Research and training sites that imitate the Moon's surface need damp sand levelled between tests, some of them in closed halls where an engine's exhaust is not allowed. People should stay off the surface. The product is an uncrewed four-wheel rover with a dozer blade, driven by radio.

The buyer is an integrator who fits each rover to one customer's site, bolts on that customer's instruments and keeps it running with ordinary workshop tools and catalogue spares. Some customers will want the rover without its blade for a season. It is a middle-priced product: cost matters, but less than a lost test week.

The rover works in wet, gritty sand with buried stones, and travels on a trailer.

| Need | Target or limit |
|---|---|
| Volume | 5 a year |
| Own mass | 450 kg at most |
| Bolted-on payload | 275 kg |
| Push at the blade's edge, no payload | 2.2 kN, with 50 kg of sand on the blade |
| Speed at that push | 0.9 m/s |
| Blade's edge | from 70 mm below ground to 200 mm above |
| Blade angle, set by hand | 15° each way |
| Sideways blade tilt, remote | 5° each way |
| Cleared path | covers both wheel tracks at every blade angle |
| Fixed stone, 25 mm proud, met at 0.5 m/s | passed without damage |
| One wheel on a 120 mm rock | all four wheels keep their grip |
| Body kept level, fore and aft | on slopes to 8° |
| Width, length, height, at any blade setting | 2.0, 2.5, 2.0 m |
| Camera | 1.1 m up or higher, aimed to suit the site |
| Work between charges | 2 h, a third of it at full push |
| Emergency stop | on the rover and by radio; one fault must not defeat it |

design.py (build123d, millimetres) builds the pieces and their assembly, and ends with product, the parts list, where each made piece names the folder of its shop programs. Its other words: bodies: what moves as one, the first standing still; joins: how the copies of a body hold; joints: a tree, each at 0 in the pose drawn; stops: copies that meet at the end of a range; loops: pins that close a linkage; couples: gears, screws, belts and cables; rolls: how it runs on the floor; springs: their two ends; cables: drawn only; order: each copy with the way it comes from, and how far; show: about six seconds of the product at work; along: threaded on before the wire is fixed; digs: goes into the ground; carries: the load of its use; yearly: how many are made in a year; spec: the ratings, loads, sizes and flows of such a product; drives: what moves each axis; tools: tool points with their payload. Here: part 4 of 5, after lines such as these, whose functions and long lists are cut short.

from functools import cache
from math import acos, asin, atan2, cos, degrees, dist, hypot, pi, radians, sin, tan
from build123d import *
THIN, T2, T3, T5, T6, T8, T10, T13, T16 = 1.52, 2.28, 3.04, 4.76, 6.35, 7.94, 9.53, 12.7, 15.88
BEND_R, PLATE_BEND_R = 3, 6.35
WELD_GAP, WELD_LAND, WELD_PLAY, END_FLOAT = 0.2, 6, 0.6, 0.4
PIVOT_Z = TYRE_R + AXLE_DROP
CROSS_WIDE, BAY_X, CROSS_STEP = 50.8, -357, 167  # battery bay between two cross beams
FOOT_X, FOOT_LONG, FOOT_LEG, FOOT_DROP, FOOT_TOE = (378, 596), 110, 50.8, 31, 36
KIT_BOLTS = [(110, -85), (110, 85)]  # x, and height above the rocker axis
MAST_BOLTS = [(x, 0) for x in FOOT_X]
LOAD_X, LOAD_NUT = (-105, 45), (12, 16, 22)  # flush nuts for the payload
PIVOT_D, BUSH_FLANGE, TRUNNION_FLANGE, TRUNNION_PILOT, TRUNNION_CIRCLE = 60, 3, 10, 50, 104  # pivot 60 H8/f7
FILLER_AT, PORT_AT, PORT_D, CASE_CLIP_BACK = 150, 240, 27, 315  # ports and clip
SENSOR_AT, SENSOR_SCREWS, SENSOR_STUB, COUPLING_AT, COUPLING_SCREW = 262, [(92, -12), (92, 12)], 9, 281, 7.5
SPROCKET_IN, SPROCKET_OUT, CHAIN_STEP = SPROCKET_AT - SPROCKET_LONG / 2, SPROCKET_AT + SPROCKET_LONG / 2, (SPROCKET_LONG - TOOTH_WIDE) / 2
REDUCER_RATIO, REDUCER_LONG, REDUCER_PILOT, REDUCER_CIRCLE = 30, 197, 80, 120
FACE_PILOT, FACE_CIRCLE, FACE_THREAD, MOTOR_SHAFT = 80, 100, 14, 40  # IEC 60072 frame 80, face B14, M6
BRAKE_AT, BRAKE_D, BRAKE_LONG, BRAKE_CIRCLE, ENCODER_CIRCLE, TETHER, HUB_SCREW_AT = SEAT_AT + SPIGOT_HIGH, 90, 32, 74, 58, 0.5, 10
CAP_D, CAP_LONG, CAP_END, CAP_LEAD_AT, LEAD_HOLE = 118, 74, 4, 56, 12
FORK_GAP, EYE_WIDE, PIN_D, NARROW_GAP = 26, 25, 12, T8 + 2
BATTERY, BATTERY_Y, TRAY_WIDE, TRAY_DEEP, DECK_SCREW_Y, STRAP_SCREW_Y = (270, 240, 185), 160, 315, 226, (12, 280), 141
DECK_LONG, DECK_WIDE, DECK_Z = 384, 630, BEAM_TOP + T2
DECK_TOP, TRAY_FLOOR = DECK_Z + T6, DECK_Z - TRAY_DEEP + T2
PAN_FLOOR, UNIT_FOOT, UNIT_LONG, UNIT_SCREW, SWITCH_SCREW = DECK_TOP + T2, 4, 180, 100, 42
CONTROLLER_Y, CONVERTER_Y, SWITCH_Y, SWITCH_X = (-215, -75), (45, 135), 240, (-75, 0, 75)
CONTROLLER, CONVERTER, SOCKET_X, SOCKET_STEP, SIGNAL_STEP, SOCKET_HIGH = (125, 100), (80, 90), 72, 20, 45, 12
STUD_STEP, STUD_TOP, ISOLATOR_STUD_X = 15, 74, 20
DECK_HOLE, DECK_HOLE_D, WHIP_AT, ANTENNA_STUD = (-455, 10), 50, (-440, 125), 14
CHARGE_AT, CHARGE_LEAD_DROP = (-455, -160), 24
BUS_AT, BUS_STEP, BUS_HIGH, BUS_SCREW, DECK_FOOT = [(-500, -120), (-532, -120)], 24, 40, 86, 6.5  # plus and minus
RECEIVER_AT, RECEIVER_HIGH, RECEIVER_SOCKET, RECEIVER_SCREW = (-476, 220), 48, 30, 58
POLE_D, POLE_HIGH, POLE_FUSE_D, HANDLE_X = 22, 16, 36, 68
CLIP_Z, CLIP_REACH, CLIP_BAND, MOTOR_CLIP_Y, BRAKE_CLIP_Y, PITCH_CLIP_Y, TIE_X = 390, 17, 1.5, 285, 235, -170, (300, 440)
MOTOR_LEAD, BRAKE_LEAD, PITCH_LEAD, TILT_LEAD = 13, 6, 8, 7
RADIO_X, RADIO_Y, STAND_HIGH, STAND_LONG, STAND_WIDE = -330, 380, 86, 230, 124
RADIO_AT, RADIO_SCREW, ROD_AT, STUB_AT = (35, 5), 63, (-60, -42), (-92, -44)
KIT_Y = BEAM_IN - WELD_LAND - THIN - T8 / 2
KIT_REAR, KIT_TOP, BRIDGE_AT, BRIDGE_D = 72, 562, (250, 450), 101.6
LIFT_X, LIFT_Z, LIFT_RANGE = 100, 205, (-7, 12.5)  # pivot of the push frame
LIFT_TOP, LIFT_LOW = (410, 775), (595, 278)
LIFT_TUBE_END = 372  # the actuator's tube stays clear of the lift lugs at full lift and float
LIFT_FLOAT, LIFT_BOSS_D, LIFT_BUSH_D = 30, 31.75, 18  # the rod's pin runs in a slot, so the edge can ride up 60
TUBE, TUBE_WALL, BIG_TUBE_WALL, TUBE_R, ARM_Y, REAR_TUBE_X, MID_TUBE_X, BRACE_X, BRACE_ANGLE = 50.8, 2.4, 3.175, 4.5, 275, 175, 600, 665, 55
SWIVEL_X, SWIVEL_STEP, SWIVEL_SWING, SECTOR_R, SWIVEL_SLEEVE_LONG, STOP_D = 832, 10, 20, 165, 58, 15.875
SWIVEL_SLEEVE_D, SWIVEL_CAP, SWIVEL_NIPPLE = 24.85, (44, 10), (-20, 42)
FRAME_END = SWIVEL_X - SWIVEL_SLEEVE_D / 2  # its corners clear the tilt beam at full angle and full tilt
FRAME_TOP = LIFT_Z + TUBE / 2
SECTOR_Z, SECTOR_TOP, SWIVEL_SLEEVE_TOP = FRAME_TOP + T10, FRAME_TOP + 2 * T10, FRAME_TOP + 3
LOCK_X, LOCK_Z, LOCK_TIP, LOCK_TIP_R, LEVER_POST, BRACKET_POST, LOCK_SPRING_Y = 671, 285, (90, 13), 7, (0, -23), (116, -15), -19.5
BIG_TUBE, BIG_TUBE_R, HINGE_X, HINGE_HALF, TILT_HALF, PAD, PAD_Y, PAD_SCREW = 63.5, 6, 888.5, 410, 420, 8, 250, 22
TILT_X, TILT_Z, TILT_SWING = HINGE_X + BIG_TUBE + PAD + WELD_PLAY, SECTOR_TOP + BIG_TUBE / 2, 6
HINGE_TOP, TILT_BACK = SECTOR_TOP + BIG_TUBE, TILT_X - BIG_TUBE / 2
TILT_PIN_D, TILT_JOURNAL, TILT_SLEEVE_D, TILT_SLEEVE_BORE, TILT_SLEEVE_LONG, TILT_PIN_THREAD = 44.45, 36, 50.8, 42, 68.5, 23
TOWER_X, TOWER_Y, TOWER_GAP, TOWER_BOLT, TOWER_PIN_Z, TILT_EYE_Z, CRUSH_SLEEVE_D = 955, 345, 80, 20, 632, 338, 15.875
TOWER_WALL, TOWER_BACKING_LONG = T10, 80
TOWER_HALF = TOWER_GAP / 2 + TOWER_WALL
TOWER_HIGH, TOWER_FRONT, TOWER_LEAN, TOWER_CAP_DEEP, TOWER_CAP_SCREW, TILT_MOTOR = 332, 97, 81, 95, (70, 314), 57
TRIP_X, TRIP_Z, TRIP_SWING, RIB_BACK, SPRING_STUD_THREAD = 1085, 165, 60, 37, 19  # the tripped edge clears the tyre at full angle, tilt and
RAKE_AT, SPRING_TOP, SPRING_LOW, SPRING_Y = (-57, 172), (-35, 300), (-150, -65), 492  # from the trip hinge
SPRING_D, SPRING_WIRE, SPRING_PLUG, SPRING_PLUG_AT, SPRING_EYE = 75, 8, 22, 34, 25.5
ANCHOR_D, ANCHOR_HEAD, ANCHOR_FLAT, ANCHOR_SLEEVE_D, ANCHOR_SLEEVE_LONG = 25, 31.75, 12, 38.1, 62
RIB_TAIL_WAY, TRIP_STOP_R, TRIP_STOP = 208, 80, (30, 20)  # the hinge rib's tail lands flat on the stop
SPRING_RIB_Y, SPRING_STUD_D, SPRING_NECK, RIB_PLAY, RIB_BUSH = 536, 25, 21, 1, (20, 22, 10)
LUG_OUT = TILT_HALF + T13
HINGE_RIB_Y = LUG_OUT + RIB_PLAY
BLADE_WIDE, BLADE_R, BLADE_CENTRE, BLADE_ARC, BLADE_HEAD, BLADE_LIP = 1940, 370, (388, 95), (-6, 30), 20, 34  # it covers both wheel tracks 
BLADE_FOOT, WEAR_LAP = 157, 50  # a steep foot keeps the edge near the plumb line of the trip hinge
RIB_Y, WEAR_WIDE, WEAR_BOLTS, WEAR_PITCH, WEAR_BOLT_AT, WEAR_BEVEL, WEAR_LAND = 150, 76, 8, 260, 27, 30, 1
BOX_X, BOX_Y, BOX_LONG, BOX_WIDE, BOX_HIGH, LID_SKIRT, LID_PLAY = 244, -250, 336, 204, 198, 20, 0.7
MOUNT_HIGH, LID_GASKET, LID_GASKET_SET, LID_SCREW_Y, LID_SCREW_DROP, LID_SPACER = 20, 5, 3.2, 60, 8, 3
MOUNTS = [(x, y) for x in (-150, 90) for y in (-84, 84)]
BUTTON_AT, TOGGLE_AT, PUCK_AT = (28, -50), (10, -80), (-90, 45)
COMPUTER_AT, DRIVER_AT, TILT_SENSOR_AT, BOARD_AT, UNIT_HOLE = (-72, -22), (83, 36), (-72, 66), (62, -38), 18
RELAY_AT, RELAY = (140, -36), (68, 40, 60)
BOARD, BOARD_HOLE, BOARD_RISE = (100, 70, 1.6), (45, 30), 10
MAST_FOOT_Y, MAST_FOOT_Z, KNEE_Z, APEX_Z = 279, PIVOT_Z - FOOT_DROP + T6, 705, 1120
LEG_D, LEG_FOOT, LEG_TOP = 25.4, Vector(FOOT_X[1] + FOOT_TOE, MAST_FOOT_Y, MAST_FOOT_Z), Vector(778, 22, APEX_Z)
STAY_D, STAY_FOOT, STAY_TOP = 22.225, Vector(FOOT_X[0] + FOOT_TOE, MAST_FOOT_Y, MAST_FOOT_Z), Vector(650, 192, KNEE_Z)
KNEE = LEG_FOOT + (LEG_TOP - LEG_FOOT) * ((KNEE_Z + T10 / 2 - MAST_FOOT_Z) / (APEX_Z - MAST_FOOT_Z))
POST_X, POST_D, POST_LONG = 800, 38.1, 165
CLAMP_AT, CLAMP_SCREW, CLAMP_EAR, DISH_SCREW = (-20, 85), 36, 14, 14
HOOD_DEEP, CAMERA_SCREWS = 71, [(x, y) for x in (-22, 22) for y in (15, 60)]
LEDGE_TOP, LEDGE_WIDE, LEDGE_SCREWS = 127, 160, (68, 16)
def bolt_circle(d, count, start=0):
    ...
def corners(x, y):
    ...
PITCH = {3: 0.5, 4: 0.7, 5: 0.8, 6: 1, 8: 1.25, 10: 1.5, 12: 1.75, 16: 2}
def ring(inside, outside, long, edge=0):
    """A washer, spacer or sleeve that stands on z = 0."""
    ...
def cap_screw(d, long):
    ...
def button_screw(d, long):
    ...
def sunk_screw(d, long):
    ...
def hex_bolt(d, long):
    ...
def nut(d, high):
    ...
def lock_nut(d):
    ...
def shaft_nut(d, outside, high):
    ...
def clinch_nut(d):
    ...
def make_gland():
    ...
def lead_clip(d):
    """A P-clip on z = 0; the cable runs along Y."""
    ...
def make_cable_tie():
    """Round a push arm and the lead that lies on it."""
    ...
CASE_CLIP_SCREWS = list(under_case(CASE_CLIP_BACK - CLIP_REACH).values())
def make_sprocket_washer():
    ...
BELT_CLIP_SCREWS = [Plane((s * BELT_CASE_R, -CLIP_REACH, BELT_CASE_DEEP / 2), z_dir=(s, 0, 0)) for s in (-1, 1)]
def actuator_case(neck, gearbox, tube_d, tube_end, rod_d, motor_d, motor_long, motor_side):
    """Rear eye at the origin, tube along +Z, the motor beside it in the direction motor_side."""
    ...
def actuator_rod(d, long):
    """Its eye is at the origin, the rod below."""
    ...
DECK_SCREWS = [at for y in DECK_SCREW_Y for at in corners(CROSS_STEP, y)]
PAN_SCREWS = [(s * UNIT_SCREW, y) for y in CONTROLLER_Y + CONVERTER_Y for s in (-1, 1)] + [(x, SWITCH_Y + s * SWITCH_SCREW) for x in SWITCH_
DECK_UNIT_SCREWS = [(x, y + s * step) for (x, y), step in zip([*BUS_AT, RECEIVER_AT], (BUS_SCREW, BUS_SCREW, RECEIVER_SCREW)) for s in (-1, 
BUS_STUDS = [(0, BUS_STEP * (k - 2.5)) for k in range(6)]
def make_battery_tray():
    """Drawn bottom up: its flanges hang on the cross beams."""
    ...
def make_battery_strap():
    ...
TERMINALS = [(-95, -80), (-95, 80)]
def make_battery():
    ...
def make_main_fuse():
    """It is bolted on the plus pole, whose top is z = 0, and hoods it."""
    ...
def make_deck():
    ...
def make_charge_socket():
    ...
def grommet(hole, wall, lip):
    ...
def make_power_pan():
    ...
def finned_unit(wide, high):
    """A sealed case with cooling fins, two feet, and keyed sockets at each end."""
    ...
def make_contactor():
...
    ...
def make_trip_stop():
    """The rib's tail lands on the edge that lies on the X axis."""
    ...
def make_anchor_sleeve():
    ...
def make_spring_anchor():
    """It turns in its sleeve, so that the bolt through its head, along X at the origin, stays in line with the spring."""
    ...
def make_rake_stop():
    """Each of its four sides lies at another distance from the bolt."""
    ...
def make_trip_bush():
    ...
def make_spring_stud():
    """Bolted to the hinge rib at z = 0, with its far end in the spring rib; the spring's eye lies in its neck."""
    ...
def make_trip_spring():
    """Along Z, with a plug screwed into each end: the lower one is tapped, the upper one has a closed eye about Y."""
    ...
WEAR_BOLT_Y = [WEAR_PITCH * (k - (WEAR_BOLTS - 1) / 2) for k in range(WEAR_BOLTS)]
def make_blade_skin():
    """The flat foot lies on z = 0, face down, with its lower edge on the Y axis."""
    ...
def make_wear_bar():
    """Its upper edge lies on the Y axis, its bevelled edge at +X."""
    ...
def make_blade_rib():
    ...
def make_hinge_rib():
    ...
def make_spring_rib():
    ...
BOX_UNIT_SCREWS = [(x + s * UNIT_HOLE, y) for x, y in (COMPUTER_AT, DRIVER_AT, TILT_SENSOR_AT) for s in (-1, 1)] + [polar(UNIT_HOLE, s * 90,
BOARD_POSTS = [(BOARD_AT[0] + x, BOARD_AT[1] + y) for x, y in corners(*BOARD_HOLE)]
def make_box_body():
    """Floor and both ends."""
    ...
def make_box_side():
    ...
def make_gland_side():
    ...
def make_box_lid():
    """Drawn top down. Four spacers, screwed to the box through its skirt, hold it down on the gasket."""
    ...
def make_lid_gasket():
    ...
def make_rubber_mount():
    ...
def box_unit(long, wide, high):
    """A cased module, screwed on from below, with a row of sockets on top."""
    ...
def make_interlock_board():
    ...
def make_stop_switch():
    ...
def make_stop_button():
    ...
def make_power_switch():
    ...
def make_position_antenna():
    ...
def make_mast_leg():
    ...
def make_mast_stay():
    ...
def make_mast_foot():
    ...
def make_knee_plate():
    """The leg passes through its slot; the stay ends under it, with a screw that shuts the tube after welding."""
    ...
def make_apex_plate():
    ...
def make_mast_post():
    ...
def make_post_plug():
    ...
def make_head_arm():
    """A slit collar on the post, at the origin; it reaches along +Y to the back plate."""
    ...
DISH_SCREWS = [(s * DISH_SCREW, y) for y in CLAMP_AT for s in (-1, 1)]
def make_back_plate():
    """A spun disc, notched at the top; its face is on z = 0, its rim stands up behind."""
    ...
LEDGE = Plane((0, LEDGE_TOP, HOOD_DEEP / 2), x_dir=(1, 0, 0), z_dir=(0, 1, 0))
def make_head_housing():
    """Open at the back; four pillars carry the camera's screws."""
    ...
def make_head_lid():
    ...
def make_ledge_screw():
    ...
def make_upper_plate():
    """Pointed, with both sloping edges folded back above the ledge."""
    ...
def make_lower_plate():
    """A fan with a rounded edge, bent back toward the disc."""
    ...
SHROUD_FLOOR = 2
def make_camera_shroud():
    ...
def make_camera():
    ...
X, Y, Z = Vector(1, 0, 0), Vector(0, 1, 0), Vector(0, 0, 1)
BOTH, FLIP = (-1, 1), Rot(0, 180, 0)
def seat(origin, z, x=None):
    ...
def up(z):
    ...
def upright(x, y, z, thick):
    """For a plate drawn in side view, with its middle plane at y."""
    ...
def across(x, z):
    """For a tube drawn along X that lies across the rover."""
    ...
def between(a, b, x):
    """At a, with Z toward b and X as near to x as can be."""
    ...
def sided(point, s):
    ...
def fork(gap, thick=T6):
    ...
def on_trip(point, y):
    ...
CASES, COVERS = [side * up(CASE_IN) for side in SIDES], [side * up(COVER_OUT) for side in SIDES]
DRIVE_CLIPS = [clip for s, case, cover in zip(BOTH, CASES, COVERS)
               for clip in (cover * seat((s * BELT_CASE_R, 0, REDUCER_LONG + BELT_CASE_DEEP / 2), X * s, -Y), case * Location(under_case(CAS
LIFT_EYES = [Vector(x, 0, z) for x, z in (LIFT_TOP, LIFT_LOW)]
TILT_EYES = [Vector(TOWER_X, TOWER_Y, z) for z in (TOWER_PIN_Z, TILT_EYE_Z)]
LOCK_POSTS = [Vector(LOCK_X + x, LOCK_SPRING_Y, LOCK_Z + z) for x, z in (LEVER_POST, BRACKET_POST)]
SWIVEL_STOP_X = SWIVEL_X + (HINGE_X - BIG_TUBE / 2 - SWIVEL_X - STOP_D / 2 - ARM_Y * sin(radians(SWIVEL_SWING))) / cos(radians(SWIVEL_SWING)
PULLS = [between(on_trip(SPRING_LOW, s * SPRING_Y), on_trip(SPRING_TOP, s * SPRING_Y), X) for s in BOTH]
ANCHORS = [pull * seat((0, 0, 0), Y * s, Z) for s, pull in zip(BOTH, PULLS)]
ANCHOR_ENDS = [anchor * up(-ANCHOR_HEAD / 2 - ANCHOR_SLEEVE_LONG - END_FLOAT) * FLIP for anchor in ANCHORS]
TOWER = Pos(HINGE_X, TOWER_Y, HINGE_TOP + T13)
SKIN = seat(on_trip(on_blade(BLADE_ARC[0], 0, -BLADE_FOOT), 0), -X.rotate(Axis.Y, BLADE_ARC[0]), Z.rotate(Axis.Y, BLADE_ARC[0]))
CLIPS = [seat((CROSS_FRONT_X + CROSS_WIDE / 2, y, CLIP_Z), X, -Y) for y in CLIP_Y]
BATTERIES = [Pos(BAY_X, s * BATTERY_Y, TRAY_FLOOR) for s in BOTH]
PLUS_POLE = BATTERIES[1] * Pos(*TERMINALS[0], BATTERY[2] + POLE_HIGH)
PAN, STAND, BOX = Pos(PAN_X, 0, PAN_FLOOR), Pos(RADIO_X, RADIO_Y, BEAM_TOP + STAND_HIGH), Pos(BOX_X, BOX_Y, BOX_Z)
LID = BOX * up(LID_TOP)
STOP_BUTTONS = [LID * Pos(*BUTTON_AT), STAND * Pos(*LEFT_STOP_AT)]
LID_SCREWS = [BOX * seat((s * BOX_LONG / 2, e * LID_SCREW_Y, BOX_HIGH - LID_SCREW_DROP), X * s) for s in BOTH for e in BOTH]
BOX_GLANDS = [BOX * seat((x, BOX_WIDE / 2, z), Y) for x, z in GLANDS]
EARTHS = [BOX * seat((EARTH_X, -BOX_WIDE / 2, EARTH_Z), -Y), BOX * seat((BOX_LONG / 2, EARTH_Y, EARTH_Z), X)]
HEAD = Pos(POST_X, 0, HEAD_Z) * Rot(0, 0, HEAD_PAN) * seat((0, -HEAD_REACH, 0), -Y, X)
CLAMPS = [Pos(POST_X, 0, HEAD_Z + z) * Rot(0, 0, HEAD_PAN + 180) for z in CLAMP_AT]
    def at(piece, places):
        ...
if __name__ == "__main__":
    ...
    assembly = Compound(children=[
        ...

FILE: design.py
        *at(make_battery_tray(), [Pos(BAY_X, s * BATTERY_Y, DECK_Z) * Rot(0, 0, 90 - 90 * s) * FLIP for s in BOTH]),  # Battery tray
        *at(make_battery(), BATTERIES),  # Battery
        PLUS_POLE * make_main_fuse(),  # Main fuse
        PLUS_POLE * up(6) * button_screw(8, 16),  # Pole screw
        *at(make_battery_strap(), BATTERIES),  # Battery strap
        *at(clinch_nut(6), [battery * Pos(0, s * STRAP_SCREW_Y, -T2) * FLIP for battery in BATTERIES for s in BOTH]),  # Tray nut
        *at(cap_screw(6, 10), [battery * Pos(0, s * STRAP_SCREW_Y, T2) for battery in BATTERIES for s in BOTH]),  # Strap screw
        Pos(BAY_X, 0, DECK_Z) * make_deck(),  # Deck
        *at(sunk_screw(6, 16), [Pos(BAY_X + x, y, DECK_TOP) for x, y in DECK_SCREWS]),  # Deck screw
        Pos(*DECK_HOLE, DECK_Z) * grommet(DECK_HOLE_D, T6, 4),  # Grommet
        Pos(*CHARGE_AT, DECK_TOP) * make_charge_socket(),  # Charge socket
        Pos(*CHARGE_AT, DECK_Z) * FLIP * shaft_nut(22, 32, 6),  # Socket nut
        PAN * up(-T2) * make_power_pan(),  # Power pan
        *at(finned_unit(*CONTROLLER), [PAN * Pos(0, y) for y in CONTROLLER_Y]),  # Traction controller
        PAN * Pos(0, CONVERTER_Y[0]) * finned_unit(*CONVERTER),  # Actuator converter
        PAN * Pos(0, CONVERTER_Y[1]) * finned_unit(*CONVERTER),  # Logic converter
        PAN * Pos(SWITCH_X[0], SWITCH_Y) * make_contactor(),  # Contactor
        PAN * Pos(SWITCH_X[1], SWITCH_Y) * make_fuse_block(),  # Fuse block
        PAN * Pos(SWITCH_X[2], SWITCH_Y) * make_isolator(),  # Isolator
        *at(make_stud_boot(), [PAN * Pos(x + off, SWITCH_Y + s * STUD_STEP, STUD_TOP) for x, off in zip(SWITCH_X, (0, 0, ISOLATOR_STUD_X)) for s in BOTH]),  # Stud boot
        *at(cap_screw(5, 12), [PAN * Pos(*p, UNIT_FOOT) for p in PAN_SCREWS]),  # Pan screw
        *at(deck_unit(28, BUS_SCREW, BUS_HIGH, BUS_STUDS), [Pos(*p, DECK_TOP) for p in BUS_AT]),  # Bus bar
        Pos(*RECEIVER_AT, DECK_TOP) * deck_unit(64, RECEIVER_SCREW, RECEIVER_HIGH, [*bolt_circle(2 * RECEIVER_SOCKET, 2, 90), (0, 0)]),  # Stop receiver
        *at(cap_screw(5, 12), [Pos(*p, DECK_TOP + DECK_FOOT) for p in DECK_UNIT_SCREWS]),  # Unit screw
        STAND * up(-STAND_HIGH) * make_radio_stand(),  # Radio stand
        STAND * Pos(*RADIO_AT) * make_radio(),  # Radio
        *at(cap_screw(4, 8), [STAND * Pos(*RADIO_AT) * Pos(s * RADIO_SCREW, 0, 3) for s in BOTH]),  # Radio screw
        STAND * Pos(*ROD_AT) * antenna(30, 40, 24, 398, 28),  # Rod antenna
        STAND * Pos(*STUB_AT) * antenna(14, 14, 9, 72, 10),  # Stub antenna
        Pos(*WHIP_AT, DECK_TOP) * antenna(24, 80, 5, 1150, 20),  # Whip antenna
        *at(nut(8, 6.8), [place * FLIP for place in (STAND * Pos(*ROD_AT, -T5), STAND * Pos(*STUB_AT, -T5), Pos(*WHIP_AT, DECK_Z))]),  # Antenna nut
        *at(lead_clip(MOTOR_LEAD), CLIPS[:2]),  # Motor lead clip
        *at(lead_clip(BRAKE_LEAD), CLIPS[2:4] + DRIVE_CLIPS),  # Brake lead clip
        CLIPS[4] * lead_clip(PITCH_LEAD),  # Pitch lead clip
        *at(button_screw(5, 8), [clip * Pos(CLIP_REACH, 0, CLIP_BAND) for clip in CLIPS]),  # Clip screw
        *at(button_screw(5, 10), [case * Location(wall) * up(CLIP_BAND * (s * wall.origin.X > 0)) for s, case in zip(BOTH, CASES) for wall in CASE_CLIP_SCREWS]),  # Case clip screw
        *at(button_screw(5, 10), [cover * up(REDUCER_LONG) * Location(wall) * up(CLIP_BAND * (s * wall.origin.X > 0)) for s, cover in zip(BOTH, COVERS) for wall in BELT_CLIP_SCREWS]),  # Drive clip screw

        *at(make_side_plate(), [upright(0, s * KIT_Y, PIVOT_Z, T8) for s in BOTH]),  # Side plate
        *at(hex_bolt(10, 30), [seat((x, s * (KIT_Y - T8 / 2), PIVOT_Z + z), Y * -s) for s in BOTH for x, z in KIT_BOLTS]),  # Kit bolt
        *at(make_kit_shim(), [seat((x, s * (KIT_Y + T8 / 2), PIVOT_Z + z), Y * s) for s in BOTH for x, z in KIT_BOLTS + MAST_BOLTS]),  # Kit shim
        *at(make_lift_boss(), [upright(LIFT_X, s * KIT_Y, LIFT_Z, EYE_WIDE) for s in BOTH]),  # Lift boss
        *at(ring(PIN_D + 0.03, LIFT_BUSH_D + 0.04, EYE_WIDE, 0.4), [upright(LIFT_X, s * KIT_Y, LIFT_Z, EYE_WIDE) for s in BOTH]),  # Lift bush
        upright(BRIDGE_AT[0], 0, BRIDGE_AT[1], 2 * KIT_Y - T8) * make_bridge(),  # Bridge
        *at(make_lift_cheek(), [upright(BRIDGE_AT[0], y, BRIDGE_AT[1], T6) for y in fork(FORK_GAP)]),  # Lift cheek
        upright(BRIDGE_AT[0], BOX_Y + 95, BRIDGE_AT[1], T6) * make_shelf_gusset(),  # Shelf gusset
        Pos(BOX_X, BOX_Y, KIT_TOP) * make_shelf(),  # Shelf
        between(*LIFT_EYES, X) * actuator_case(26, 66, 50, LIFT_TUBE_END, 24, 74, 105, 0),  # Lift actuator
        between(*LIFT_EYES, X) * up(dist(LIFT_TOP, LIFT_LOW)) * actuator_rod(24, 380),  # Lift rod

        *at(make_push_arm(), [Pos((REAR_TUBE_X + TUBE / 2 + FRAME_END) / 2, s * ARM_Y, LIFT_Z) for s in BOTH]),  # Push arm
        *at(make_cable_tie(), [seat((x, ARM_Y, LIFT_Z), X, Y) for x in TIE_X]),  # Cable tie
        across(REAR_TUBE_X, LIFT_Z) * make_rear_tube(),  # Rear tube
        *at(make_cross_tube(), [across(x, LIFT_Z) for x in (MID_TUBE_X, FRAME_END - TUBE / 2)]),  # Cross tube
        *at(make_push_brace(), [seat((BRACE_X, s * (ARM_Y - TUBE / 2), LIFT_Z), Z * -s, X) * Rot(0, 0, BRACE_ANGLE) for s in BOTH]),  # Push brace
        *at(make_push_lug(), [upright(LIFT_X, s * KIT_Y + y, LIFT_Z, T6) for s in BOTH for y in fork(FORK_GAP)]),  # Push lug
        *at(make_lift_lug(), [upright(LIFT_LOW[0], y, LIFT_LOW[1], T6) for y in fork(FORK_GAP)]),  # Lift lug
        Pos(SWIVEL_X, 0, FRAME_TOP) * make_swivel_plate(),  # Swivel plate
        Pos(SWIVEL_X, 0, SWIVEL_SLEEVE_TOP) * FLIP * make_swivel_sleeve(),  # Swivel sleeve
        Pos(SWIVEL_X, 0, SECTOR_TOP + WELD_PLAY) * make_swivel_cap(),  # Swivel cap
        Pos(SWIVEL_X, 0, SECTOR_TOP + WELD_PLAY + SWIVEL_CAP[1]) * hex_bolt(16, 110),  # Swivel bolt
        Pos(SWIVEL_X, 0, SWIVEL_SLEEVE_TOP - SWIVEL_SLEEVE_LONG) * FLIP * lock_nut(16),  # Swivel nut
        *at(make_swivel_stop(), [Pos(SWIVEL_STOP_X, s * ARM_Y, FRAME_TOP) for s in BOTH]),  # Swivel stop
        upright(LOCK_X, fork(NARROW_GAP)[0], LOCK_Z, T6) * make_lock_lug(),  # Lock lug
        upright(LOCK_X, fork(NARROW_GAP)[1], LOCK_Z, T6) * make_lock_bracket(),  # Lock bracket
        upright(LOCK_X, 0, LOCK_Z, T8) * make_lock_lever(),  # Lock lever
        *at(make_spring_post(), [seat(post, -Y) for post in LOCK_POSTS]),  # Spring post
        between(*LOCK_POSTS, Z) * up(-2) * tension_spring(14, 2, dist(LEVER_POST, BRACKET_POST) + 4),  # Lock spring

        Pos(SWIVEL_X, 0, SECTOR_Z) * make_sector_plate(),  # Sector plate
        across(HINGE_X, TILT_Z) * make_hinge_tube(),  # Hinge tube
        *at(make_crush_sleeve(), [Pos(HINGE_X, TOWER_Y + s * TOWER_BOLT, SECTOR_TOP + BIG_TUBE_WALL) for s in BOTH]),  # Crush sleeve
        seat((TILT_BACK - BUSH_FLANGE, 0, TILT_Z), X) * make_tilt_pin(),  # Tilt pin
        seat((TILT_BACK + TILT_SLEEVE_LONG + BUSH_FLANGE + END_FLOAT, 0, TILT_Z), X) * make_tilt_washer(),  # Tilt washer
        seat((TILT_BACK + TILT_SLEEVE_LONG + BUSH_FLANGE + END_FLOAT + T6, 0, TILT_Z), X) * hex_bolt(12, 25),  # Tilt bolt
        *at(make_wear_pad(), [seat((HINGE_X + BIG_TUBE / 2, s * PAD_Y, TILT_Z), X, Y) for s in BOTH]),  # Wear pad
        *at(ring(6, 9, 14), [seat((HINGE_X + BIG_TUBE / 2, y, TILT_Z), -X) for y in PAD_SCREWS]),  # Pad nut
        *at(sunk_screw(6, 20), [seat((HINGE_X + BIG_TUBE / 2 + PAD, y, TILT_Z), X) for y in PAD_SCREWS]),  # Pad screw
        TOWER * up(-T13) * make_tower_foot(),  # Tower foot
        *at(make_tower_side(), [upright(HINGE_X, TOWER_Y + y, HINGE_TOP + T13, TOWER_WALL) for y in fork(TOWER_GAP, TOWER_WALL)]),  # Tower side
        *at(make_tower_head(), [seat((TOWER_X + x - T6 / 2, TOWER_Y, TOWER_PIN_Z), X, Y) for x in fork(FORK_GAP)]),  # Tower head
        TOWER * up(TOWER_HIGH + PLATE_BEND_R + T2) * Rot(180, 0, 0) * make_tower_cap(),  # Tower cap
        *at(button_screw(5, 8), [TOWER * seat((TOWER_CAP_SCREW[0], s * (TOWER_HALF + T2), TOWER_CAP_SCREW[1]), Y * s) for s in BOTH]),  # Tower cap screw
        Pos(HINGE_X, TOWER_Y, SECTOR_TOP - T10) * make_tower_backing(),  # Tower backing
        *at(cap_screw(10, 100), [Pos(HINGE_X, TOWER_Y + s * TOWER_BOLT, HINGE_TOP + T13) for s in BOTH]),  # Tower bolt
        *at(lock_nut(10), [Pos(HINGE_X, TOWER_Y + s * TOWER_BOLT, SECTOR_TOP - T10) * FLIP for s in BOTH]),  # Tower nut
        between(*TILT_EYES, Y) * actuator_case(24, 56, 44, 218, 24, 60, 120, 90),  # Tilt actuator
        between(*TILT_EYES, Y) * up(TOWER_PIN_Z - TILT_EYE_Z) * actuator_rod(24, 210),  # Tilt rod

        across(TILT_X, TILT_Z) * make_tilt_beam(),  # Tilt beam
        seat((TILT_BACK, 0, TILT_Z), X, Y) * make_tilt_sleeve(),  # Tilt sleeve

        *at(make_tilt_bush(), [seat((TILT_BACK, 0, TILT_Z), -X, Y), seat((TILT_BACK + TILT_SLEEVE_LONG, 0, TILT_Z), X, Y)]),  # Tilt bush
        *at(make_tilt_lug(), [seat((TOWER_X + x - T6 / 2, TOWER_Y, TILT_EYE_Z), X, Y) for x in fork(FORK_GAP)]),  # Tilt lug
        *at(make_trip_lug(), [upright(TRIP_X, s * (TILT_HALF + T13 / 2), TRIP_Z, T13) for s in BOTH]),  # Trip lug
        *at(make_trip_stop(), [upright(TRIP_X, s * (LUG_OUT + T13 / 2), TRIP_Z, T13) * Rot(0, 0, RIB_TAIL_WAY - TRIP_SWING) * Pos(TRIP_STOP_R, 0) for s in BOTH]),  # Trip stop
        *at(make_anchor_sleeve(), [anchor * up(-ANCHOR_HEAD / 2) * FLIP for anchor in ANCHORS]),  # Anchor sleeve
        *at(make_spring_anchor(), ANCHORS),  # Spring anchor
        *at(make_sprocket_washer(), ANCHOR_ENDS),  # Anchor washer
        *at(hex_bolt(8, 20), [end * up(T3) for end in ANCHOR_ENDS]),  # Anchor screw
        *at(ring(13, 24, 2.5), [pull * up(-ANCHOR_FLAT) * FLIP for pull in PULLS]),  # Spring bolt washer
        *at(hex_bolt(12, 200), [pull * up(-ANCHOR_FLAT - 2.5) * FLIP for pull in PULLS]),  # Spring bolt
        *at(nut(12, 6), [pull * up(SPRING_PLUG_AT) * FLIP for pull in PULLS]),  # Spring nut
        *at(make_trip_spring(), [pull * up(SPRING_PLUG_AT) for pull in PULLS]),  # Trip spring
        *at(make_rake_stop(), [upright(*on_trip(RAKE_AT, s * (LUG_OUT + T10 / 2)), T10) for s in BOTH]),  # Rake stop
        *at(hex_bolt(10, 40), [seat(on_trip(RAKE_AT, s * (LUG_OUT + T10)), Y * s) for s in BOTH]),  # Rake bolt
        *at(lock_nut(10), [seat(on_trip(RAKE_AT, s * TILT_HALF), Y * -s) for s in BOTH]),  # Rake nut
        *at(ring(RIB_BUSH[0], RIB_BUSH[1] + 0.04, RIB_BUSH[2], 0.3), [upright(TRIP_X, s * (HINGE_RIB_Y + T10 / 2), TRIP_Z, RIB_BUSH[2]) for s in BOTH]),  # Rib bush
        *at(make_trip_bush(), [seat((TRIP_X, s * (HINGE_RIB_Y + T10 + RIB_PLAY), TRIP_Z), Y * s) for s in BOTH]),  # Trip bush
        *at(hex_bolt(12, 45), [seat((TRIP_X, s * (HINGE_RIB_Y + T10 + RIB_PLAY + BUSH_FLANGE), TRIP_Z), Y * s) for s in BOTH]),  # Trip bolt
        *at(lock_nut(12), [seat((TRIP_X, s * TILT_HALF, TRIP_Z), Y * -s) for s in BOTH]),  # Trip nut
        SKIN * make_blade_skin(),  # Blade skin
        *at(make_blade_rib(), [upright(TRIP_X, s * y, TRIP_Z, T5) for s in BOTH for y in (RIB_Y, (BLADE_WIDE - T5) / 2)]),  # Blade rib
        *at(make_hinge_rib(), [upright(TRIP_X, s * (HINGE_RIB_Y + T10 / 2), TRIP_Z, T10) for s in BOTH]),  # Hinge rib
        *at(make_spring_rib(), [upright(TRIP_X, s * (SPRING_RIB_Y + T5 / 2), TRIP_Z, T5) for s in BOTH]),  # Spring rib
        *at(make_spring_stud(), [seat(on_trip(SPRING_TOP, s * (HINGE_RIB_Y + T10)), Y * s) for s in BOTH]),  # Spring stud
        *at(hex_bolt(10, 25), [seat(on_trip(SPRING_TOP, s * HINGE_RIB_Y), Y * -s) for s in BOTH]),  # Stud bolt
        SKIN * Pos(WEAR_LAP, 0, -T6) * Rot(0, 0, 180) * make_wear_bar(),  # Wear bar
        *at(button_screw(8, 25), [SKIN * Pos(WEAR_LAP - WEAR_BOLT_AT, y, -T6) * FLIP for y in WEAR_BOLT_Y]),  # Wear bolt
        *at(lock_nut(8), [SKIN * Pos(WEAR_LAP - WEAR_BOLT_AT, y, T5) for y in WEAR_BOLT_Y]),  # Wear nut

        *at(make_rubber_mount(), [BOX * Pos(*p, -MOUNT_HIGH) for p in MOUNTS]),  # Rubber mount
        *at(button_screw(6, 10), [BOX * Pos(*p, THIN) for p in MOUNTS]),  # Mount screw
        BOX * make_box_body(),  # Box body
        BOX * upright(0, (THIN - BOX_WIDE) / 2, 0, THIN) * make_box_side(),  # Box side
        BOX * upright(0, (BOX_WIDE - THIN) / 2, 0, THIN) * make_gland_side(),  # Gland side
        *at(make_gland(), BOX_GLANDS),  # Gland
        *at(nut(16, 5), [gland * up(-THIN) * FLIP for gland in BOX_GLANDS]),  # Gland nut
        BOX * Pos(*COMPUTER_AT, THIN) * box_unit(126, 116, 50),  # Computer
        BOX * Pos(*DRIVER_AT, THIN) * box_unit(150, 70, 36),  # Actuator driver
        BOX * Pos(*TILT_SENSOR_AT, THIN) * box_unit(52, 36, 22),  # Tilt sensor
        BOX * Pos(*RELAY_AT, THIN) * Rot(0, 0, 90) * box_unit(*RELAY),  # Safety relay
        *at(button_screw(5, 10), EARTHS),  # Earth screw
        *at(nut(5, 4.7), [screw * up(-THIN) * FLIP for screw in EARTHS]),  # Earth nut
        *at(button_screw(4, 8), [BOX * Pos(*p) * FLIP for p in BOX_UNIT_SCREWS]),  # Module screw
        *at(ring(3, 4.2, BOARD_RISE), [BOX * Pos(*p) for p in BOARD_POSTS]),  # Standoff
        BOX * Pos(*BOARD_AT, BOARD_RISE) * make_interlock_board(),  # Interlock board
        *at(cap_screw(3, 8), [BOX * Pos(*p, BOARD_RISE + BOARD[2]) for p in BOARD_POSTS]),  # Board screw
        LID * Rot(180, 0, 0) * make_box_lid(),  # Box lid
        LID * up(-THIN - LID_GASKET) * make_lid_gasket(),  # Lid gasket
        *at(clinch_nut(4), [screw * up(-THIN) * FLIP for screw in LID_SCREWS]),  # Lid nut
        *at(ring(4.2, 7, LID_SPACER), LID_SCREWS),  # Lid spacer
        *at(button_screw(4, 8), [screw * up(LID_SPACER) for screw in LID_SCREWS]),  # Lid screw
        *at(make_stop_switch(), STOP_BUTTONS),  # Stop switch
        *at(make_stop_button(), STOP_BUTTONS),  # Stop button
        *at(shaft_nut(22, 32, 6), [place * up(-wall) * FLIP for place, wall in zip(STOP_BUTTONS, (THIN, T5))]),  # Stop nut
        LID * Pos(*TOGGLE_AT) * make_power_switch(),  # Power switch
        LID * Pos(*PUCK_AT) * make_position_antenna(),  # Position antenna
        *at(nut(12, 6), [LID * Pos(*p, -THIN) * FLIP for p in (TOGGLE_AT, PUCK_AT)]),  # Panel nut

        *at(make_mast_foot(), [seat((x, s * (KIT_Y - T8 / 2), PIVOT_Z - FOOT_DROP), Z, X * -s) for s in BOTH for x in FOOT_X]),  # Mast foot
        *at(hex_bolt(10, 35), [seat((x, s * (KIT_Y - T8 / 2 - T6), PIVOT_Z + z), Y * -s) for s in BOTH for x, z in MAST_BOLTS]),  # Mast bolt
        *at(make_mast_leg(), [between(sided(LEG_FOOT, s), sided(LEG_TOP, s), Z) for s in BOTH]),  # Mast leg
        *at(make_mast_stay(), [between(sided(STAY_FOOT, s), sided(STAY_TOP, s), Z) for s in BOTH]),  # Mast stay
        *at(make_knee_plate(), [seat(sided(KNEE, s), Z * s, X) * up(-T10 / 2) for s in BOTH]),  # Knee plate
        *at(hex_bolt(8, 12), [Pos(sided(STAY_TOP, s)) * up(T10) for s in BOTH]),  # Knee screw
        Pos(POST_X, 0, APEX_Z) * make_apex_plate(),  # Apex plate
        Pos(POST_X, 0, APEX_Z + T6) * make_mast_post(),  # Mast post
        Pos(POST_X, 0, APEX_Z + T6 + POST_LONG) * make_post_plug(),  # Post plug
        *at(make_head_arm(), [clamp * up(-T13 / 2) for clamp in CLAMPS]),  # Head arm
        *at(cap_screw(6, 25), [clamp * seat((CLAMP_EAR, -CLAMP_SCREW, 0), X) for clamp in CLAMPS]),  # Clamp screw
        HEAD * up(T2) * FLIP * make_back_plate(),  # Back plate
        *at(button_screw(6, 16), [HEAD * Pos(*p, T2) for p in DISH_SCREWS]),  # Plate screw
        HEAD * up(T2) * make_head_housing(),  # Head housing
        HEAD * up(T2) * Location(LEDGE) * make_head_lid(),  # Head lid
        *at(make_ledge_screw(), [HEAD * up(T2) * Location(LEDGE) * Pos(*p, T2) for p in corners(*LEDGE_SCREWS)]),  # Ledge screw
        HEAD * up(T2 + HOOD_DEEP) * make_upper_plate(),  # Upper plate
        HEAD * up(T2 + HOOD_DEEP) * make_lower_plate(),  # Lower plate
        HEAD * up(T2 + HOOD_DEEP + T5) * make_camera_shroud(),  # Camera shroud
        HEAD * up(T2 + HOOD_DEEP + T5 + SHROUD_FLOOR) * make_camera(),  # Camera
        *at(cap_screw(6, 90), [HEAD * Pos(*p) * FLIP for p in CAMERA_SCREWS]),  # Camera screw
        HEAD * grommet(LEAD_HOLE, 3, 2.8),  # Lead grommet
    ])


# The product

def one(name, k=0):
    return f"{name}-{k + 1}"


def some(name, count, k=0):
    """The k-th set of count copies."""
    return [one(name, k * count + n) for n in range(count)]


def each(k, *names):
    return [one(name, k) for name in names]


def made(material, finish, *names):
    return {name: {"folder": name.lower().replace(" ", "_"), "material": material, "finish": finish} for name in names}


def standard(size, *names):
    return {name: {"bought": size} for name in names}


def bought(what, material, finish, grams, *threads):
    return {"bought": what, "material": material, "finish": finish, "grams": grams, **({"threads": list(threads)} if threads else {})}


def thread(male, d, z0, z1, at=(0, 0), pitch=None):
    return {"male": male, "d": d, "pitch": pitch or PITCH[d], "from": [*at, z0], "to": [*at, z1]}


def holes(d, z0, z1, places):
    return [thread(False, d, z0, z1, at) for at in places]


def side_thread(d, outside, inside, z):
    return {"male": False, "d": d, "pitch": PITCH[d], "from": [0, outside, z], "to": [0, inside, z]}


ALLOY, SHEET_ALLOY, STEEL = "aluminium 6061-T6", "aluminium 5052-H32", "structural steel S355"
BRIGHT, BLACK, BOX_GREY, PALE, DARK = "aluminium", "#1d1e22 paint", "#9aa8b0 paint", "#b4b7b5 paint", "#26272b plastic"
MOTOR = "brushless motor 48 V 2 kW, 6.4 N m at 3000 rpm, 11 N m peak, 6000 rpm at most, face IEC 80 B14, with Hall sensors and thermistor"
REDUCER = "planetary gearbox 30:1, 300 N m, 480 N m peak, hollow input 19 with keyway, splined output ISO 14 6 x 26 x 32"
BRAKE = "spring-applied brake 24 V 20 W, 10 N m, with latching hand release"
ENCODER = "hollow-shaft incremental encoder 5 V, 1024 lines, bore 8, with spring tether"
SENSOR = "sealed rotary potentiometer 5 V 5 kohm, shaft 6"
ROD_END = "rod end ISO 12240-4 K, male M12"
STOP = "emergency stop switch 22 mm, two normally closed contacts, 24 V 6 A, latching"
BEARING, SMALL_BEARING = "ball bearing 6207-2RS, 35 x 72 x 17", "ball bearing 6004-2RS, 20 x 42 x 12"
ACTUATOR = "linear actuator 24 V {} A, {} kN, stroke {}, gears 20:1, self-locking lead screw, limit switches and potentiometer"
PITCH_UNIT, LIFT_UNIT, TILT_UNIT = ACTUATOR.format(10, 6, 160), ACTUATOR.format(10, 4, 200), ACTUATOR.format(10, 6, 80)

pieces = {
    **made(ALLOY, BRIGHT, "Side beam", "Beam cap", "Front cross beam", "Rear cross beam", "Pivot sleeve", "Beam insert", "Lifting post", "Crank boss", "Bump bracket",
           "Rocker case", "Drive cap", "Crank plate", "Deck", "Side plate", "Bridge", "Lift cheek", "Shelf gusset", "Shelf", "Tower foot", "Tower side",
           "Tower head", "Mast foot", "Mast leg", "Mast stay", "Knee plate", "Apex plate", "Mast post", "Head arm", "Brake seat", "Lift boss"),
    **made(ALLOY, BLACK, "Rocker cover", "Bearing carrier", "Belt case", "Belt cover"),
    **made(SHEET_ALLOY, BRIGHT, "Sensor bracket", "Battery tray", "Battery strap", "Radio stand", "Blade skin", "Blade rib", "Hinge rib", "Spring rib", "Kit shim",
           "Tower cap", "Head lid"),
    **made(SHEET_ALLOY, BLACK, "Power pan"),
    **made(SHEET_ALLOY, BOX_GREY, "Box body", "Box side", "Gland side", "Box lid"),
    **made(SHEET_ALLOY, PALE, "Back plate", "Upper plate", "Lower plate"),
    **made(STEEL, BLACK, "Push arm", "Rear tube", "Cross tube", "Push brace", "Push lug", "Lift lug", "Swivel plate", "Swivel sleeve", "Swivel stop",
           "Lock lug", "Lock bracket", "Sector plate", "Hinge tube", "Tilt pin", "Tilt beam", "Tilt sleeve", "Tilt lug", "Trip lug", "Trip stop", "Anchor sleeve"),
    **made(STEEL, "zinc steel", "Tail lug", "Rake stop", "Tilt washer", "Sprocket washer", "Bearing spacer", "Sprocket spacer", "Link rod", "Crush sleeve", "Tower backing",
           "Pulley spacer", "Brake spacer", "Pulley washer", "Spring stud"),
    "Anchor washer": {"folder": "sprocket_washer", "material": STEEL, "finish": "zinc steel"},
    **made("alloy steel 42CrMo4", "zinc steel", "Trunnion", "Axle", "Long pin", "Short pin", "Input shaft", "Swivel cap", "Spring anchor"),
    **made("steel C45", BLACK, "Wheel hub"),
    **made("wear steel 450 HB", "#8f9296 paint", "Wear bar"),
    **made("wear steel 450 HB", BLACK, "Lock lever"),
    **made("stainless steel 303", "stainless steel", "Ball spacer", "Trip bush"),
    **made("stainless steel 304", "stainless steel", "Thrust washer", "Dirt shield"),
    **made("phosphor bronze", "bronze", "Pivot bush", "Crank hub", "Tilt bush"),
    **made("acetal (POM)", "black plastic", "Chain shoe", "Wear pad"),
    **made("PA12", "#b4b7b5 plastic", "Head housing", "Camera shroud"),
    **made("rubber NBR", "black rubber", "Rocker gasket", "Belt gasket"),
    **made("foam", "black rubber", "Lid gasket"),
    **made("FR4", "green plastic", "Interlock board"),
    **standard("ISO4762 M3x6", "Encoder screw"),
    **standard("ISO4762 M3x8", "Board screw"),
    **standard("ISO4762 M4x8", "Radio screw"),
    **standard("ISO4762 M5x12", "Pan screw", "Unit screw"),
    **standard("ISO4762 M5x16", "Belt cover screw"),
    **standard("ISO4762 M5x50", "Brake screw"),
    **standard("ISO4762 M6x10", "Strap screw"),
    **standard("ISO4762 M6x20", "Tail screw", "Face screw"),
    **standard("ISO4762 M6x25", "Clamp screw"),
    **standard("ISO4762 M6x90", "Camera screw"),
    **standard("ISO4762 M10x100", "Tower bolt"),
    **standard("ISO4762 M12x35", "Wheel stud"),
    **standard("ISO7380 M4x8", "Module screw", "Lid screw"),
    **standard("ISO7380 M5x8", "Clip screw", "Tower cap screw"),
    **standard("ISO7380 M5x10", "Sensor screw", "Case clip screw", "Drive clip screw", "Earth screw"),
    **standard("ISO7380 M5x12", "Cap screw"),
    **standard("ISO7380 M6x10", "Mount screw"),
    **standard("ISO7380 M6x16", "Plate screw", "Pulley screw"),
    **standard("ISO7380 M6x20", "Cover screw"),
    **standard("ISO7380 M8x16", "Pole screw"),
    **standard("ISO7380 M8x20", "Sprocket screw"),
    **standard("ISO7380 M8x25", "Wear bolt"),
    **standard("ISO10642 M6x16", "Deck screw"),
    **standard("ISO10642 M6x20", "Pad screw"),
    **standard("ISO10642 M8x20", "Trunnion screw", "Carrier screw"),
    **standard("ISO10642 M10x25", "Reducer screw"),
    **standard("ISO4017 M8x12", "Knee screw"),
    **standard("ISO4017 M8x20", "Anchor screw"),
    **standard("ISO4017 M10x25", "Stud bolt"),
    **standard("ISO4017 M10x30", "Kit bolt"),
    **standard("ISO4017 M10x35", "Mast bolt"),
    **standard("ISO4017 M10x40", "Rake bolt"),
    **standard("ISO4017 M12x12", "Filler plug"),
    **standard("ISO4017 M12x25", "Tilt bolt"),
    **standard("ISO4017 M12x45", "Trip bolt"),
    **standard("ISO4017 M12x55", "Ball bolt"),
    **standard("ISO4017 M12x70", "Tension screw"),
    **standard("ISO4017 M12x200", "Spring bolt"),
    **standard("ISO4017 M16x110", "Swivel bolt"),
    **standard("ISO4026 M3x4", "Hub screw", "Coupling screw"),
    **standard("ISO4026 M12x12", "Drain plug"),
    **standard("TAPPING 4.2x13", "Ledge screw"),
    **standard("ISO4032 M5", "Earth nut"),
    **standard("ISO4032 M8", "Antenna nut"),
    **standard("ISO4035 M10x0.75", "Sensor nut"),
    **standard("ISO4035 M12", "Link nut", "Tension nut", "Spring nut"),
    **standard("ISO4035 M12x1", "Panel nut", "Cap socket nut"),
    **standard("ISO4035 M16x1.5", "Input nut"),
    **standard("ISO7040 M8", "Wear nut"),
    **standard("ISO7040 M10", "Tower nut", "Rake nut"),
    **standard("ISO7040 M12", "Ball nut", "Trip nut", "Wheel nut"),
    **standard("ISO7040 M16", "Swivel nut"),
    **standard("ISO7089 M6", "Face washer"),
    **standard("ISO7089 M12", "Spring bolt washer"),
    **standard("ISO2338 4x16", "Belt dowel"),
    **standard("ISO2338 6x20", "Cover dowel"),
    **standard("DIN6799 9", "Pin clip"),
    **standard("ORING 78x4", "Pivot seal"),
    **standard("ORING 108x2", "Cap seal"),
    **standard("CLINCH M4", "Lid nut"),
    **standard("CLINCH M6", "Tray nut"),
    **standard("STANDOFF M3x10", "Standoff"),
    **standard("GLAND M16", "Gland"),
    "Lid spacer": bought("spacer sleeve 4.2 x 7 x 3", "stainless steel", "stainless steel", 0.55),
    "Gland nut": bought("gland lock nut M16 x 1.5", "PA6", "black plastic", 2, thread(False, 16, 0, 5, pitch=1.5)),
    "Pivot nut": bought("shaft nut DIN 981 KM11, M55 x 2", "steel", "zinc steel", 160, thread(False, 55, 0, 11, pitch=2)),
    "Pivot tab washer": bought("tab washer DIN 5406 MB11", "steel", "zinc steel", 20),
    "Axle nut": bought("shaft nut DIN 981 KM6, M30 x 1.5", "steel", "blackened steel", 45, thread(False, 30, 0, 7, pitch=1.5)),
    "Axle tab washer": bought("tab washer DIN 5406 MB6", "steel", "blackened steel", 8),
    **{name: bought("parallel key DIN 6885 B 6 x 6 x 16", "steel", "steel", 5) for name in ("Pulley key", "Input key")},
    "Brake key": bought("parallel key DIN 6885 B 6 x 6 x 12", "steel", "steel", 3.4),
    "Bump stop": bought("rubber buffer 60 x 35 with M10 stud, 8 kN", "rubber NR", "black rubber", 150, thread(True, 10, 0, 15)),
    "Load nut": bought("flush blind rivet nut M12 for a 16 hole", "steel", "zinc steel", 15, thread(False, 12, 0, LOAD_NUT[2])),  # without its upset bead
    "Port plug": bought("socket plug DIN 906 M27 x 2", "steel", "zinc steel", 42, thread(True, PORT_D, 0, -12, pitch=2)),
    "Grease nipple": bought("grease nipple DIN 71412 A M6", "steel", "zinc steel", 3, thread(True, 6, 0, -5)),
    "Pivot nipple": bought("grease nipple DIN 71412 C M10 x 1", "steel", "zinc steel", 15, thread(True, 10, 0, -5.5, pitch=1)),
    "Lift bush": bought("self-lubricating bush 12 x 18 x 25, bronze with graphite plugs", "phosphor bronze", "bronze", 28),
    "Rib bush": bought("self-lubricating bush ISO 3547 20 x 22 x 10, PTFE lined", "stainless steel", "stainless steel", 5),
    "Sensor coupling": bought("bellows coupling 16 x 22, bores 6", "aluminium", BRIGHT, 8, *[side_thread(3, 8, 3, s * COUPLING_SCREW) for s in BOTH]),
    "Breather": bought("gearbox breather M12", "aluminium", BRIGHT, 22, thread(True, 12, 0, -12)),
    "Angle sensor": bought(SENSOR, "aluminium", DARK, 40, thread(True, 10, 0, -8, pitch=0.75)),
    "Sensor shaft": bought(SENSOR, "stainless steel", "stainless steel", 6),
    "Bearing outer ring": bought(BEARING, "bearing steel 100Cr6", "steel", 195),
    "Bearing inner ring": bought(BEARING, "bearing steel 100Cr6", "steel", 95),
    "Input bearing outer ring": bought(SMALL_BEARING, "bearing steel 100Cr6", "steel", 48),
    "Input bearing inner ring": bought(SMALL_BEARING, "bearing steel 100Cr6", "steel", 21),
    "Axle seal": bought("double-lip shaft seal DIN 3760 AS 42 x 72 x 8, NBR", "rubber NBR", "black rubber", 30),
    "Rim": bought("steel wheel 8 x 7.5, five holes on 114.3, with valve", "steel", BLACK, 3400),
    "Tyre": bought("low-pressure tyre 24 x 10.00-8, chevron ribs", "rubber NR", "#303236 rubber", 7800),
    "Chain": bought("roller chain ANSI 50, 76 links", "steel", "blackened steel", 1220),
    "Axle sprocket": bought("sprocket ANSI 50, 30 hardened teeth, hexagon bore 1 3/16 inch", "steel", "steel", 1400),
    "Twin sprocket": bought("double single sprocket ANSI 50, 15 hardened teeth, splined bore ISO 14 6 x 26 x 32", "steel", "steel", 700),
    "Reducer housing": bought(REDUCER, "aluminium", BLACK, 8200, *holes(10, 0, 20, bolt_circle(REDUCER_CIRCLE, 4, 45)),
                              *holes(6, REDUCER_LONG, REDUCER_LONG - FACE_THREAD, bolt_circle(FACE_CIRCLE, 4))),
    "Reducer output": bought(REDUCER, "steel", "steel", 520, thread(False, 8, SPROCKET_IN + 0.5, SPROCKET_IN + 22)),
    "Reducer input": bought(REDUCER, "steel", "steel", 900),
    "Motor stator": bought(MOTOR, "aluminium", BLACK, 7600, *holes(6, 0, -FACE_THREAD, bolt_circle(FACE_CIRCLE, 4))),
    "Motor rotor": bought(MOTOR, "steel", "steel", 360, thread(False, 6, MOTOR_SHAFT, MOTOR_SHAFT - 16)),
    "Motor pulley": bought("flanged toothed pulley HTD 24-8M-20, bore 19 with keyway", "aluminium", BRIGHT, 150),
    "Input pulley": bought("toothed pulley HTD 36-8M-20, bore 20 with keyway", "aluminium", BRIGHT, 360),
    "Belt": bought("toothed belt HTD 544-8M-20", "rubber CR", "black rubber", 60),
    "Brake": bought(BRAKE, "steel", "zinc steel", 1200, *holes(3, BRAKE_LONG, BRAKE_LONG - 8, bolt_circle(ENCODER_CIRCLE, 2))),
    "Brake hub": bought(BRAKE, "steel", "steel", 120),
    "Encoder": bought(ENCODER, "PA6", DARK, 40),
    "Encoder hub": bought(ENCODER, "aluminium", BRIGHT, 6, side_thread(3, 8, 4, HUB_SCREW_AT)),
    "Cap socket": bought("sealed 8-pole panel socket M12 x 1 with angled plug, 30 V 2 A", "PA6", DARK, 16, thread(True, 12, 0, -11, pitch=1)),
    "Crank screw": bought("shoulder screw ISO 7379 20 x 60, M16", "steel", "zinc steel", 250, thread(True, 16, -60, -82)),
    "Rod end": bought(ROD_END, "steel", "zinc steel", 70, thread(True, 12, 20, 54)),
    "Rod end ball": bought(ROD_END, "bearing steel 100Cr6", "chrome", 25),
    "Pitch actuator": bought(PITCH_UNIT, "aluminium", "#4a4b4f paint", 3900),
    "Pitch rod": bought(PITCH_UNIT, "stainless steel", "stainless steel", 700),
    "Lift actuator": bought(LIFT_UNIT, "aluminium", "#4a4b4f paint", 4100),
    "Lift rod": bought(LIFT_UNIT, "stainless steel", "stainless steel", 850),
    "Tilt actuator": bought(TILT_UNIT, "aluminium", "#4a4b4f paint", 3000),
    "Tilt rod": bought(TILT_UNIT, "stainless steel", "stainless steel", 550),
    "Spring post": bought("grooved pin with neck DIN 1469 C 6 x 35", "steel", "zinc steel", 7),
    "Lock spring": bought("tension spring 2 x 14, 100 long inside its hooks when free, 2.1 N/mm, 25 N initial tension", "stainless spring steel 301", "stainless steel", 40),
    "Trip spring": bought("tension spring 8 x 75 of SiCr wire with screwed-in plugs, 227 long when free, 7.5 N/mm, 265 N initial tension", "spring steel", BLACK, 2700,
                          thread(False, 12, 0, SPRING_PLUG)),
    "Battery": bought("LiFePO4 battery 25.6 V 75 Ah, 200 A, with protection board, thermistor, pole caps and two handles", "ABS", DARK, 22000,
                      *holes(8, BATTERY[2] + POLE_HIGH, BATTERY[2] + 2, TERMINALS)),
    "Charge socket": bought("capped two-pole charging socket 60 V 30 A", "PA6", DARK, 60, thread(True, 22, 0, -14, pitch=1)),
    "Socket nut": bought("ring nut M22 x 1 for the socket", "PA6", "black plastic", 3, thread(False, 22, 0, 6, pitch=1)),
    **{f"{name} lead clip": bought(f"rubber-lined P-clip DIN 3016, {d} x 12", "stainless steel", "black rubber", 8)
       for name, d in (("Motor", MOTOR_LEAD), ("Brake", BRAKE_LEAD), ("Pitch", PITCH_LEAD))},
    "Cable tie": bought("cable tie 4.8 x 250", "PA6", "black plastic", 2) | {"flexible": True},
    "Pad nut": bought("flush blind rivet nut M6 for a 9 hole", "steel", "zinc steel", 3, thread(False, 6, 0, 14)),  # without its upset bead
    "Grommet": bought("rubber grommet for a 50 hole", "rubber EPDM", "black rubber", 12),
    "Lead grommet": bought("rubber grommet for a 12 hole", "rubber EPDM", "black rubber", 1),
    "Post plug": bought("ribbed tube plug for 1.5 inch tube", "LDPE", "grey plastic", 6),
    "Traction controller": bought("brushless motor controller 48 V, 50 A, 70 A peak, CAN, with safe torque off and a separately fed 24 V brake output", "aluminium", BLACK, 2400),
    "Actuator converter": bought("DC converter 48 V to 24 V 30 A, with a 20 A fuse at the start of its input lead", "aluminium", BLACK, 1600),
    "Logic converter": bought("isolated DC converter 48 V to 12 V 10 A", "aluminium", BLACK, 1200),
    "Contactor": bought("sealed contactor 48 V 250 A, coil 12 V 0.6 A, with precharge resistor and mirror contact", "PA6", DARK, 430),
    "Main fuse": bought("battery terminal fuse 80 V 200 A with insulating hood", "PA6", DARK, 45),
    "Fuse block": bought("covered fuse block 80 V 250 A, with a 30 A and a 5 A tap", "PA6", DARK, 220),
    "Stud boot": bought("terminal boot for a 35 mm2 lead", "rubber EPDM", "black rubber", 3),
    "Bus bar": bought("covered bus bar 80 V 250 A, six studs", "PA6", DARK, 320),
    "Stop receiver": bought("radio emergency stop receiver 12 V 2 W, sealed, with two stop contacts, a start contact and a socket for a stop button in series", "PC", DARK, 300),
    "Safety relay": bought("safety relay 12 V 3 W: three two-channel inputs, monitored start and feedback loop, force-guided contacts 6 A", "PA6", DARK, 220,
                           *holes(4, 0, 9, bolt_circle(2 * UNIT_HOLE, 2))),
    "Isolator": bought("battery isolator switch 48 V 300 A", "PA6", "#8c1f2c plastic", 300),
    "Radio": bought("radio modem 12 V 8 W in a sealed box", "aluminium", BOX_GREY, 800),
    "Rod antenna": bought("collinear antenna 2.4 GHz, stud M8", "PVC", "#b9bcc4 plastic", 220, thread(True, 8, 0, -ANTENNA_STUD)),
    "Stub antenna": bought("stub antenna 900 MHz, stud M8", "TPU", "black plastic", 15, thread(True, 8, 0, -ANTENNA_STUD)),
    "Whip antenna": bought("whip antenna for the stop link, stud M8", "stainless steel", "white plastic", 260, thread(True, 8, 0, -ANTENNA_STUD)),
    "Rubber mount": bought("rubber mount 25 x 20, M6 stud and M6 thread", "rubber NR", "grey rubber", 25, thread(True, 6, 0, -8), thread(False, 6, MOUNT_HIGH, MOUNT_HIGH - 10)),
    "Computer": bought("fanless computer 12 V 15 W with CAN, Ethernet and satellite receiver", "aluminium", BLACK, 900, *holes(4, 0, 9, bolt_circle(2 * UNIT_HOLE, 2))),
    "Actuator driver": bought("three-channel DC motor driver 24 V, 15 A a channel, CAN", "aluminium", BLACK, 350, *holes(4, 0, 9, bolt_circle(2 * UNIT_HOLE, 2))),
    "Tilt sensor": bought("two-axis tilt sensor 12 V 0.5 W, CAN", "aluminium", BLACK, 70, *holes(4, 0, 9, bolt_circle(2 * UNIT_HOLE, 2))),
    "Stop switch": bought(STOP, "zinc", "chrome", 70, thread(True, 22, 0, -14, pitch=1)),
    "Stop button": bought(STOP, "PA6", "#b3162c plastic", 20),
    "Stop nut": bought("ring nut M22 x 1", "PA6", "black plastic", 3, thread(False, 22, 0, 6, pitch=1)),
    "Power switch": bought("sealed toggle switch 12 V 10 A", "brass", "chrome", 25, thread(True, 12, 0, -10, pitch=1)),
    "Position antenna": bought("satellite antenna 5 V, stud M12 x 1", "ASA", DARK, 50, thread(True, 12, 0, -12, pitch=1)),
    "Camera": bought("sealed network camera 12 V 5 W", "PC", "#121216 plastic", 450, *holes(6, 0, 14, CAMERA_SCREWS)),
}

NAMES = ("right", "left")
WHEELS = [f"{side} {end} wheel" for side in NAMES for end in ("front", "rear")]
# Both rockers stand on the ground and the chassis hangs between them at their mean angle; the joints are counted from the right rocker
# Screws and nuts that have no lock go in with threadlocker; those in the wall of a rocker or belt case, and the flanges on it, with sealant. Neither is listed
bodies, joins, joints, loops, couples, stops, drives, order = {"right rocker": [], "chassis": []}, [], [], [], [], [], [], []


def join(how, base, *others):
    joins.extend([other, base, how] for other in others)


def joint(name, kind, on, moves, at, axis, **more):
    joints.append({"name": name, "type": kind, "on": on, "moves": moves, "at": list(at), "axis": list(axis), **more})


def put(copies, way=None, travel=40, **more):
    return {"put": [copies] if isinstance(copies, str) else copies, **({"from": list(way), "travel": travel} if way is not None else {}), **more}


def group(name, *steps):
    order.append({"group": name, "steps": list(steps)})


def axis_of(place, way=Z):
    return (place * Pos(way)).position - place.position


# Chassis weldment
group("chassis", put("Rear cross beam-1"), put(some("Crank boss", 2), -X, 100), put("Side beam-1", -Y), put("Front cross beam-1", Y), put("Side beam-2", Y),
      put(some("Beam cap", 2), X), put(some("Beam cap", 2, 1), -X), put(some("Bump bracket", 4), Z), put("Radio stand-1", Z),
      *[step for k, s in enumerate(BOTH) for step in (put(one("Pivot sleeve", k), Y * s, 130), put(some("Beam insert", 4, k), Y * -s), put(some("Lifting post", 2, k), Z, 280))])
order += [put("@chassis"), put(some("Bump stop", 4), -Z), put(some("Load nut", 2 * len(LOAD_X)), Z)]
join("weld", "Rear cross beam-1", *some("Crank boss", 2))
join("weld", "Side beam-2", "Radio stand-1")
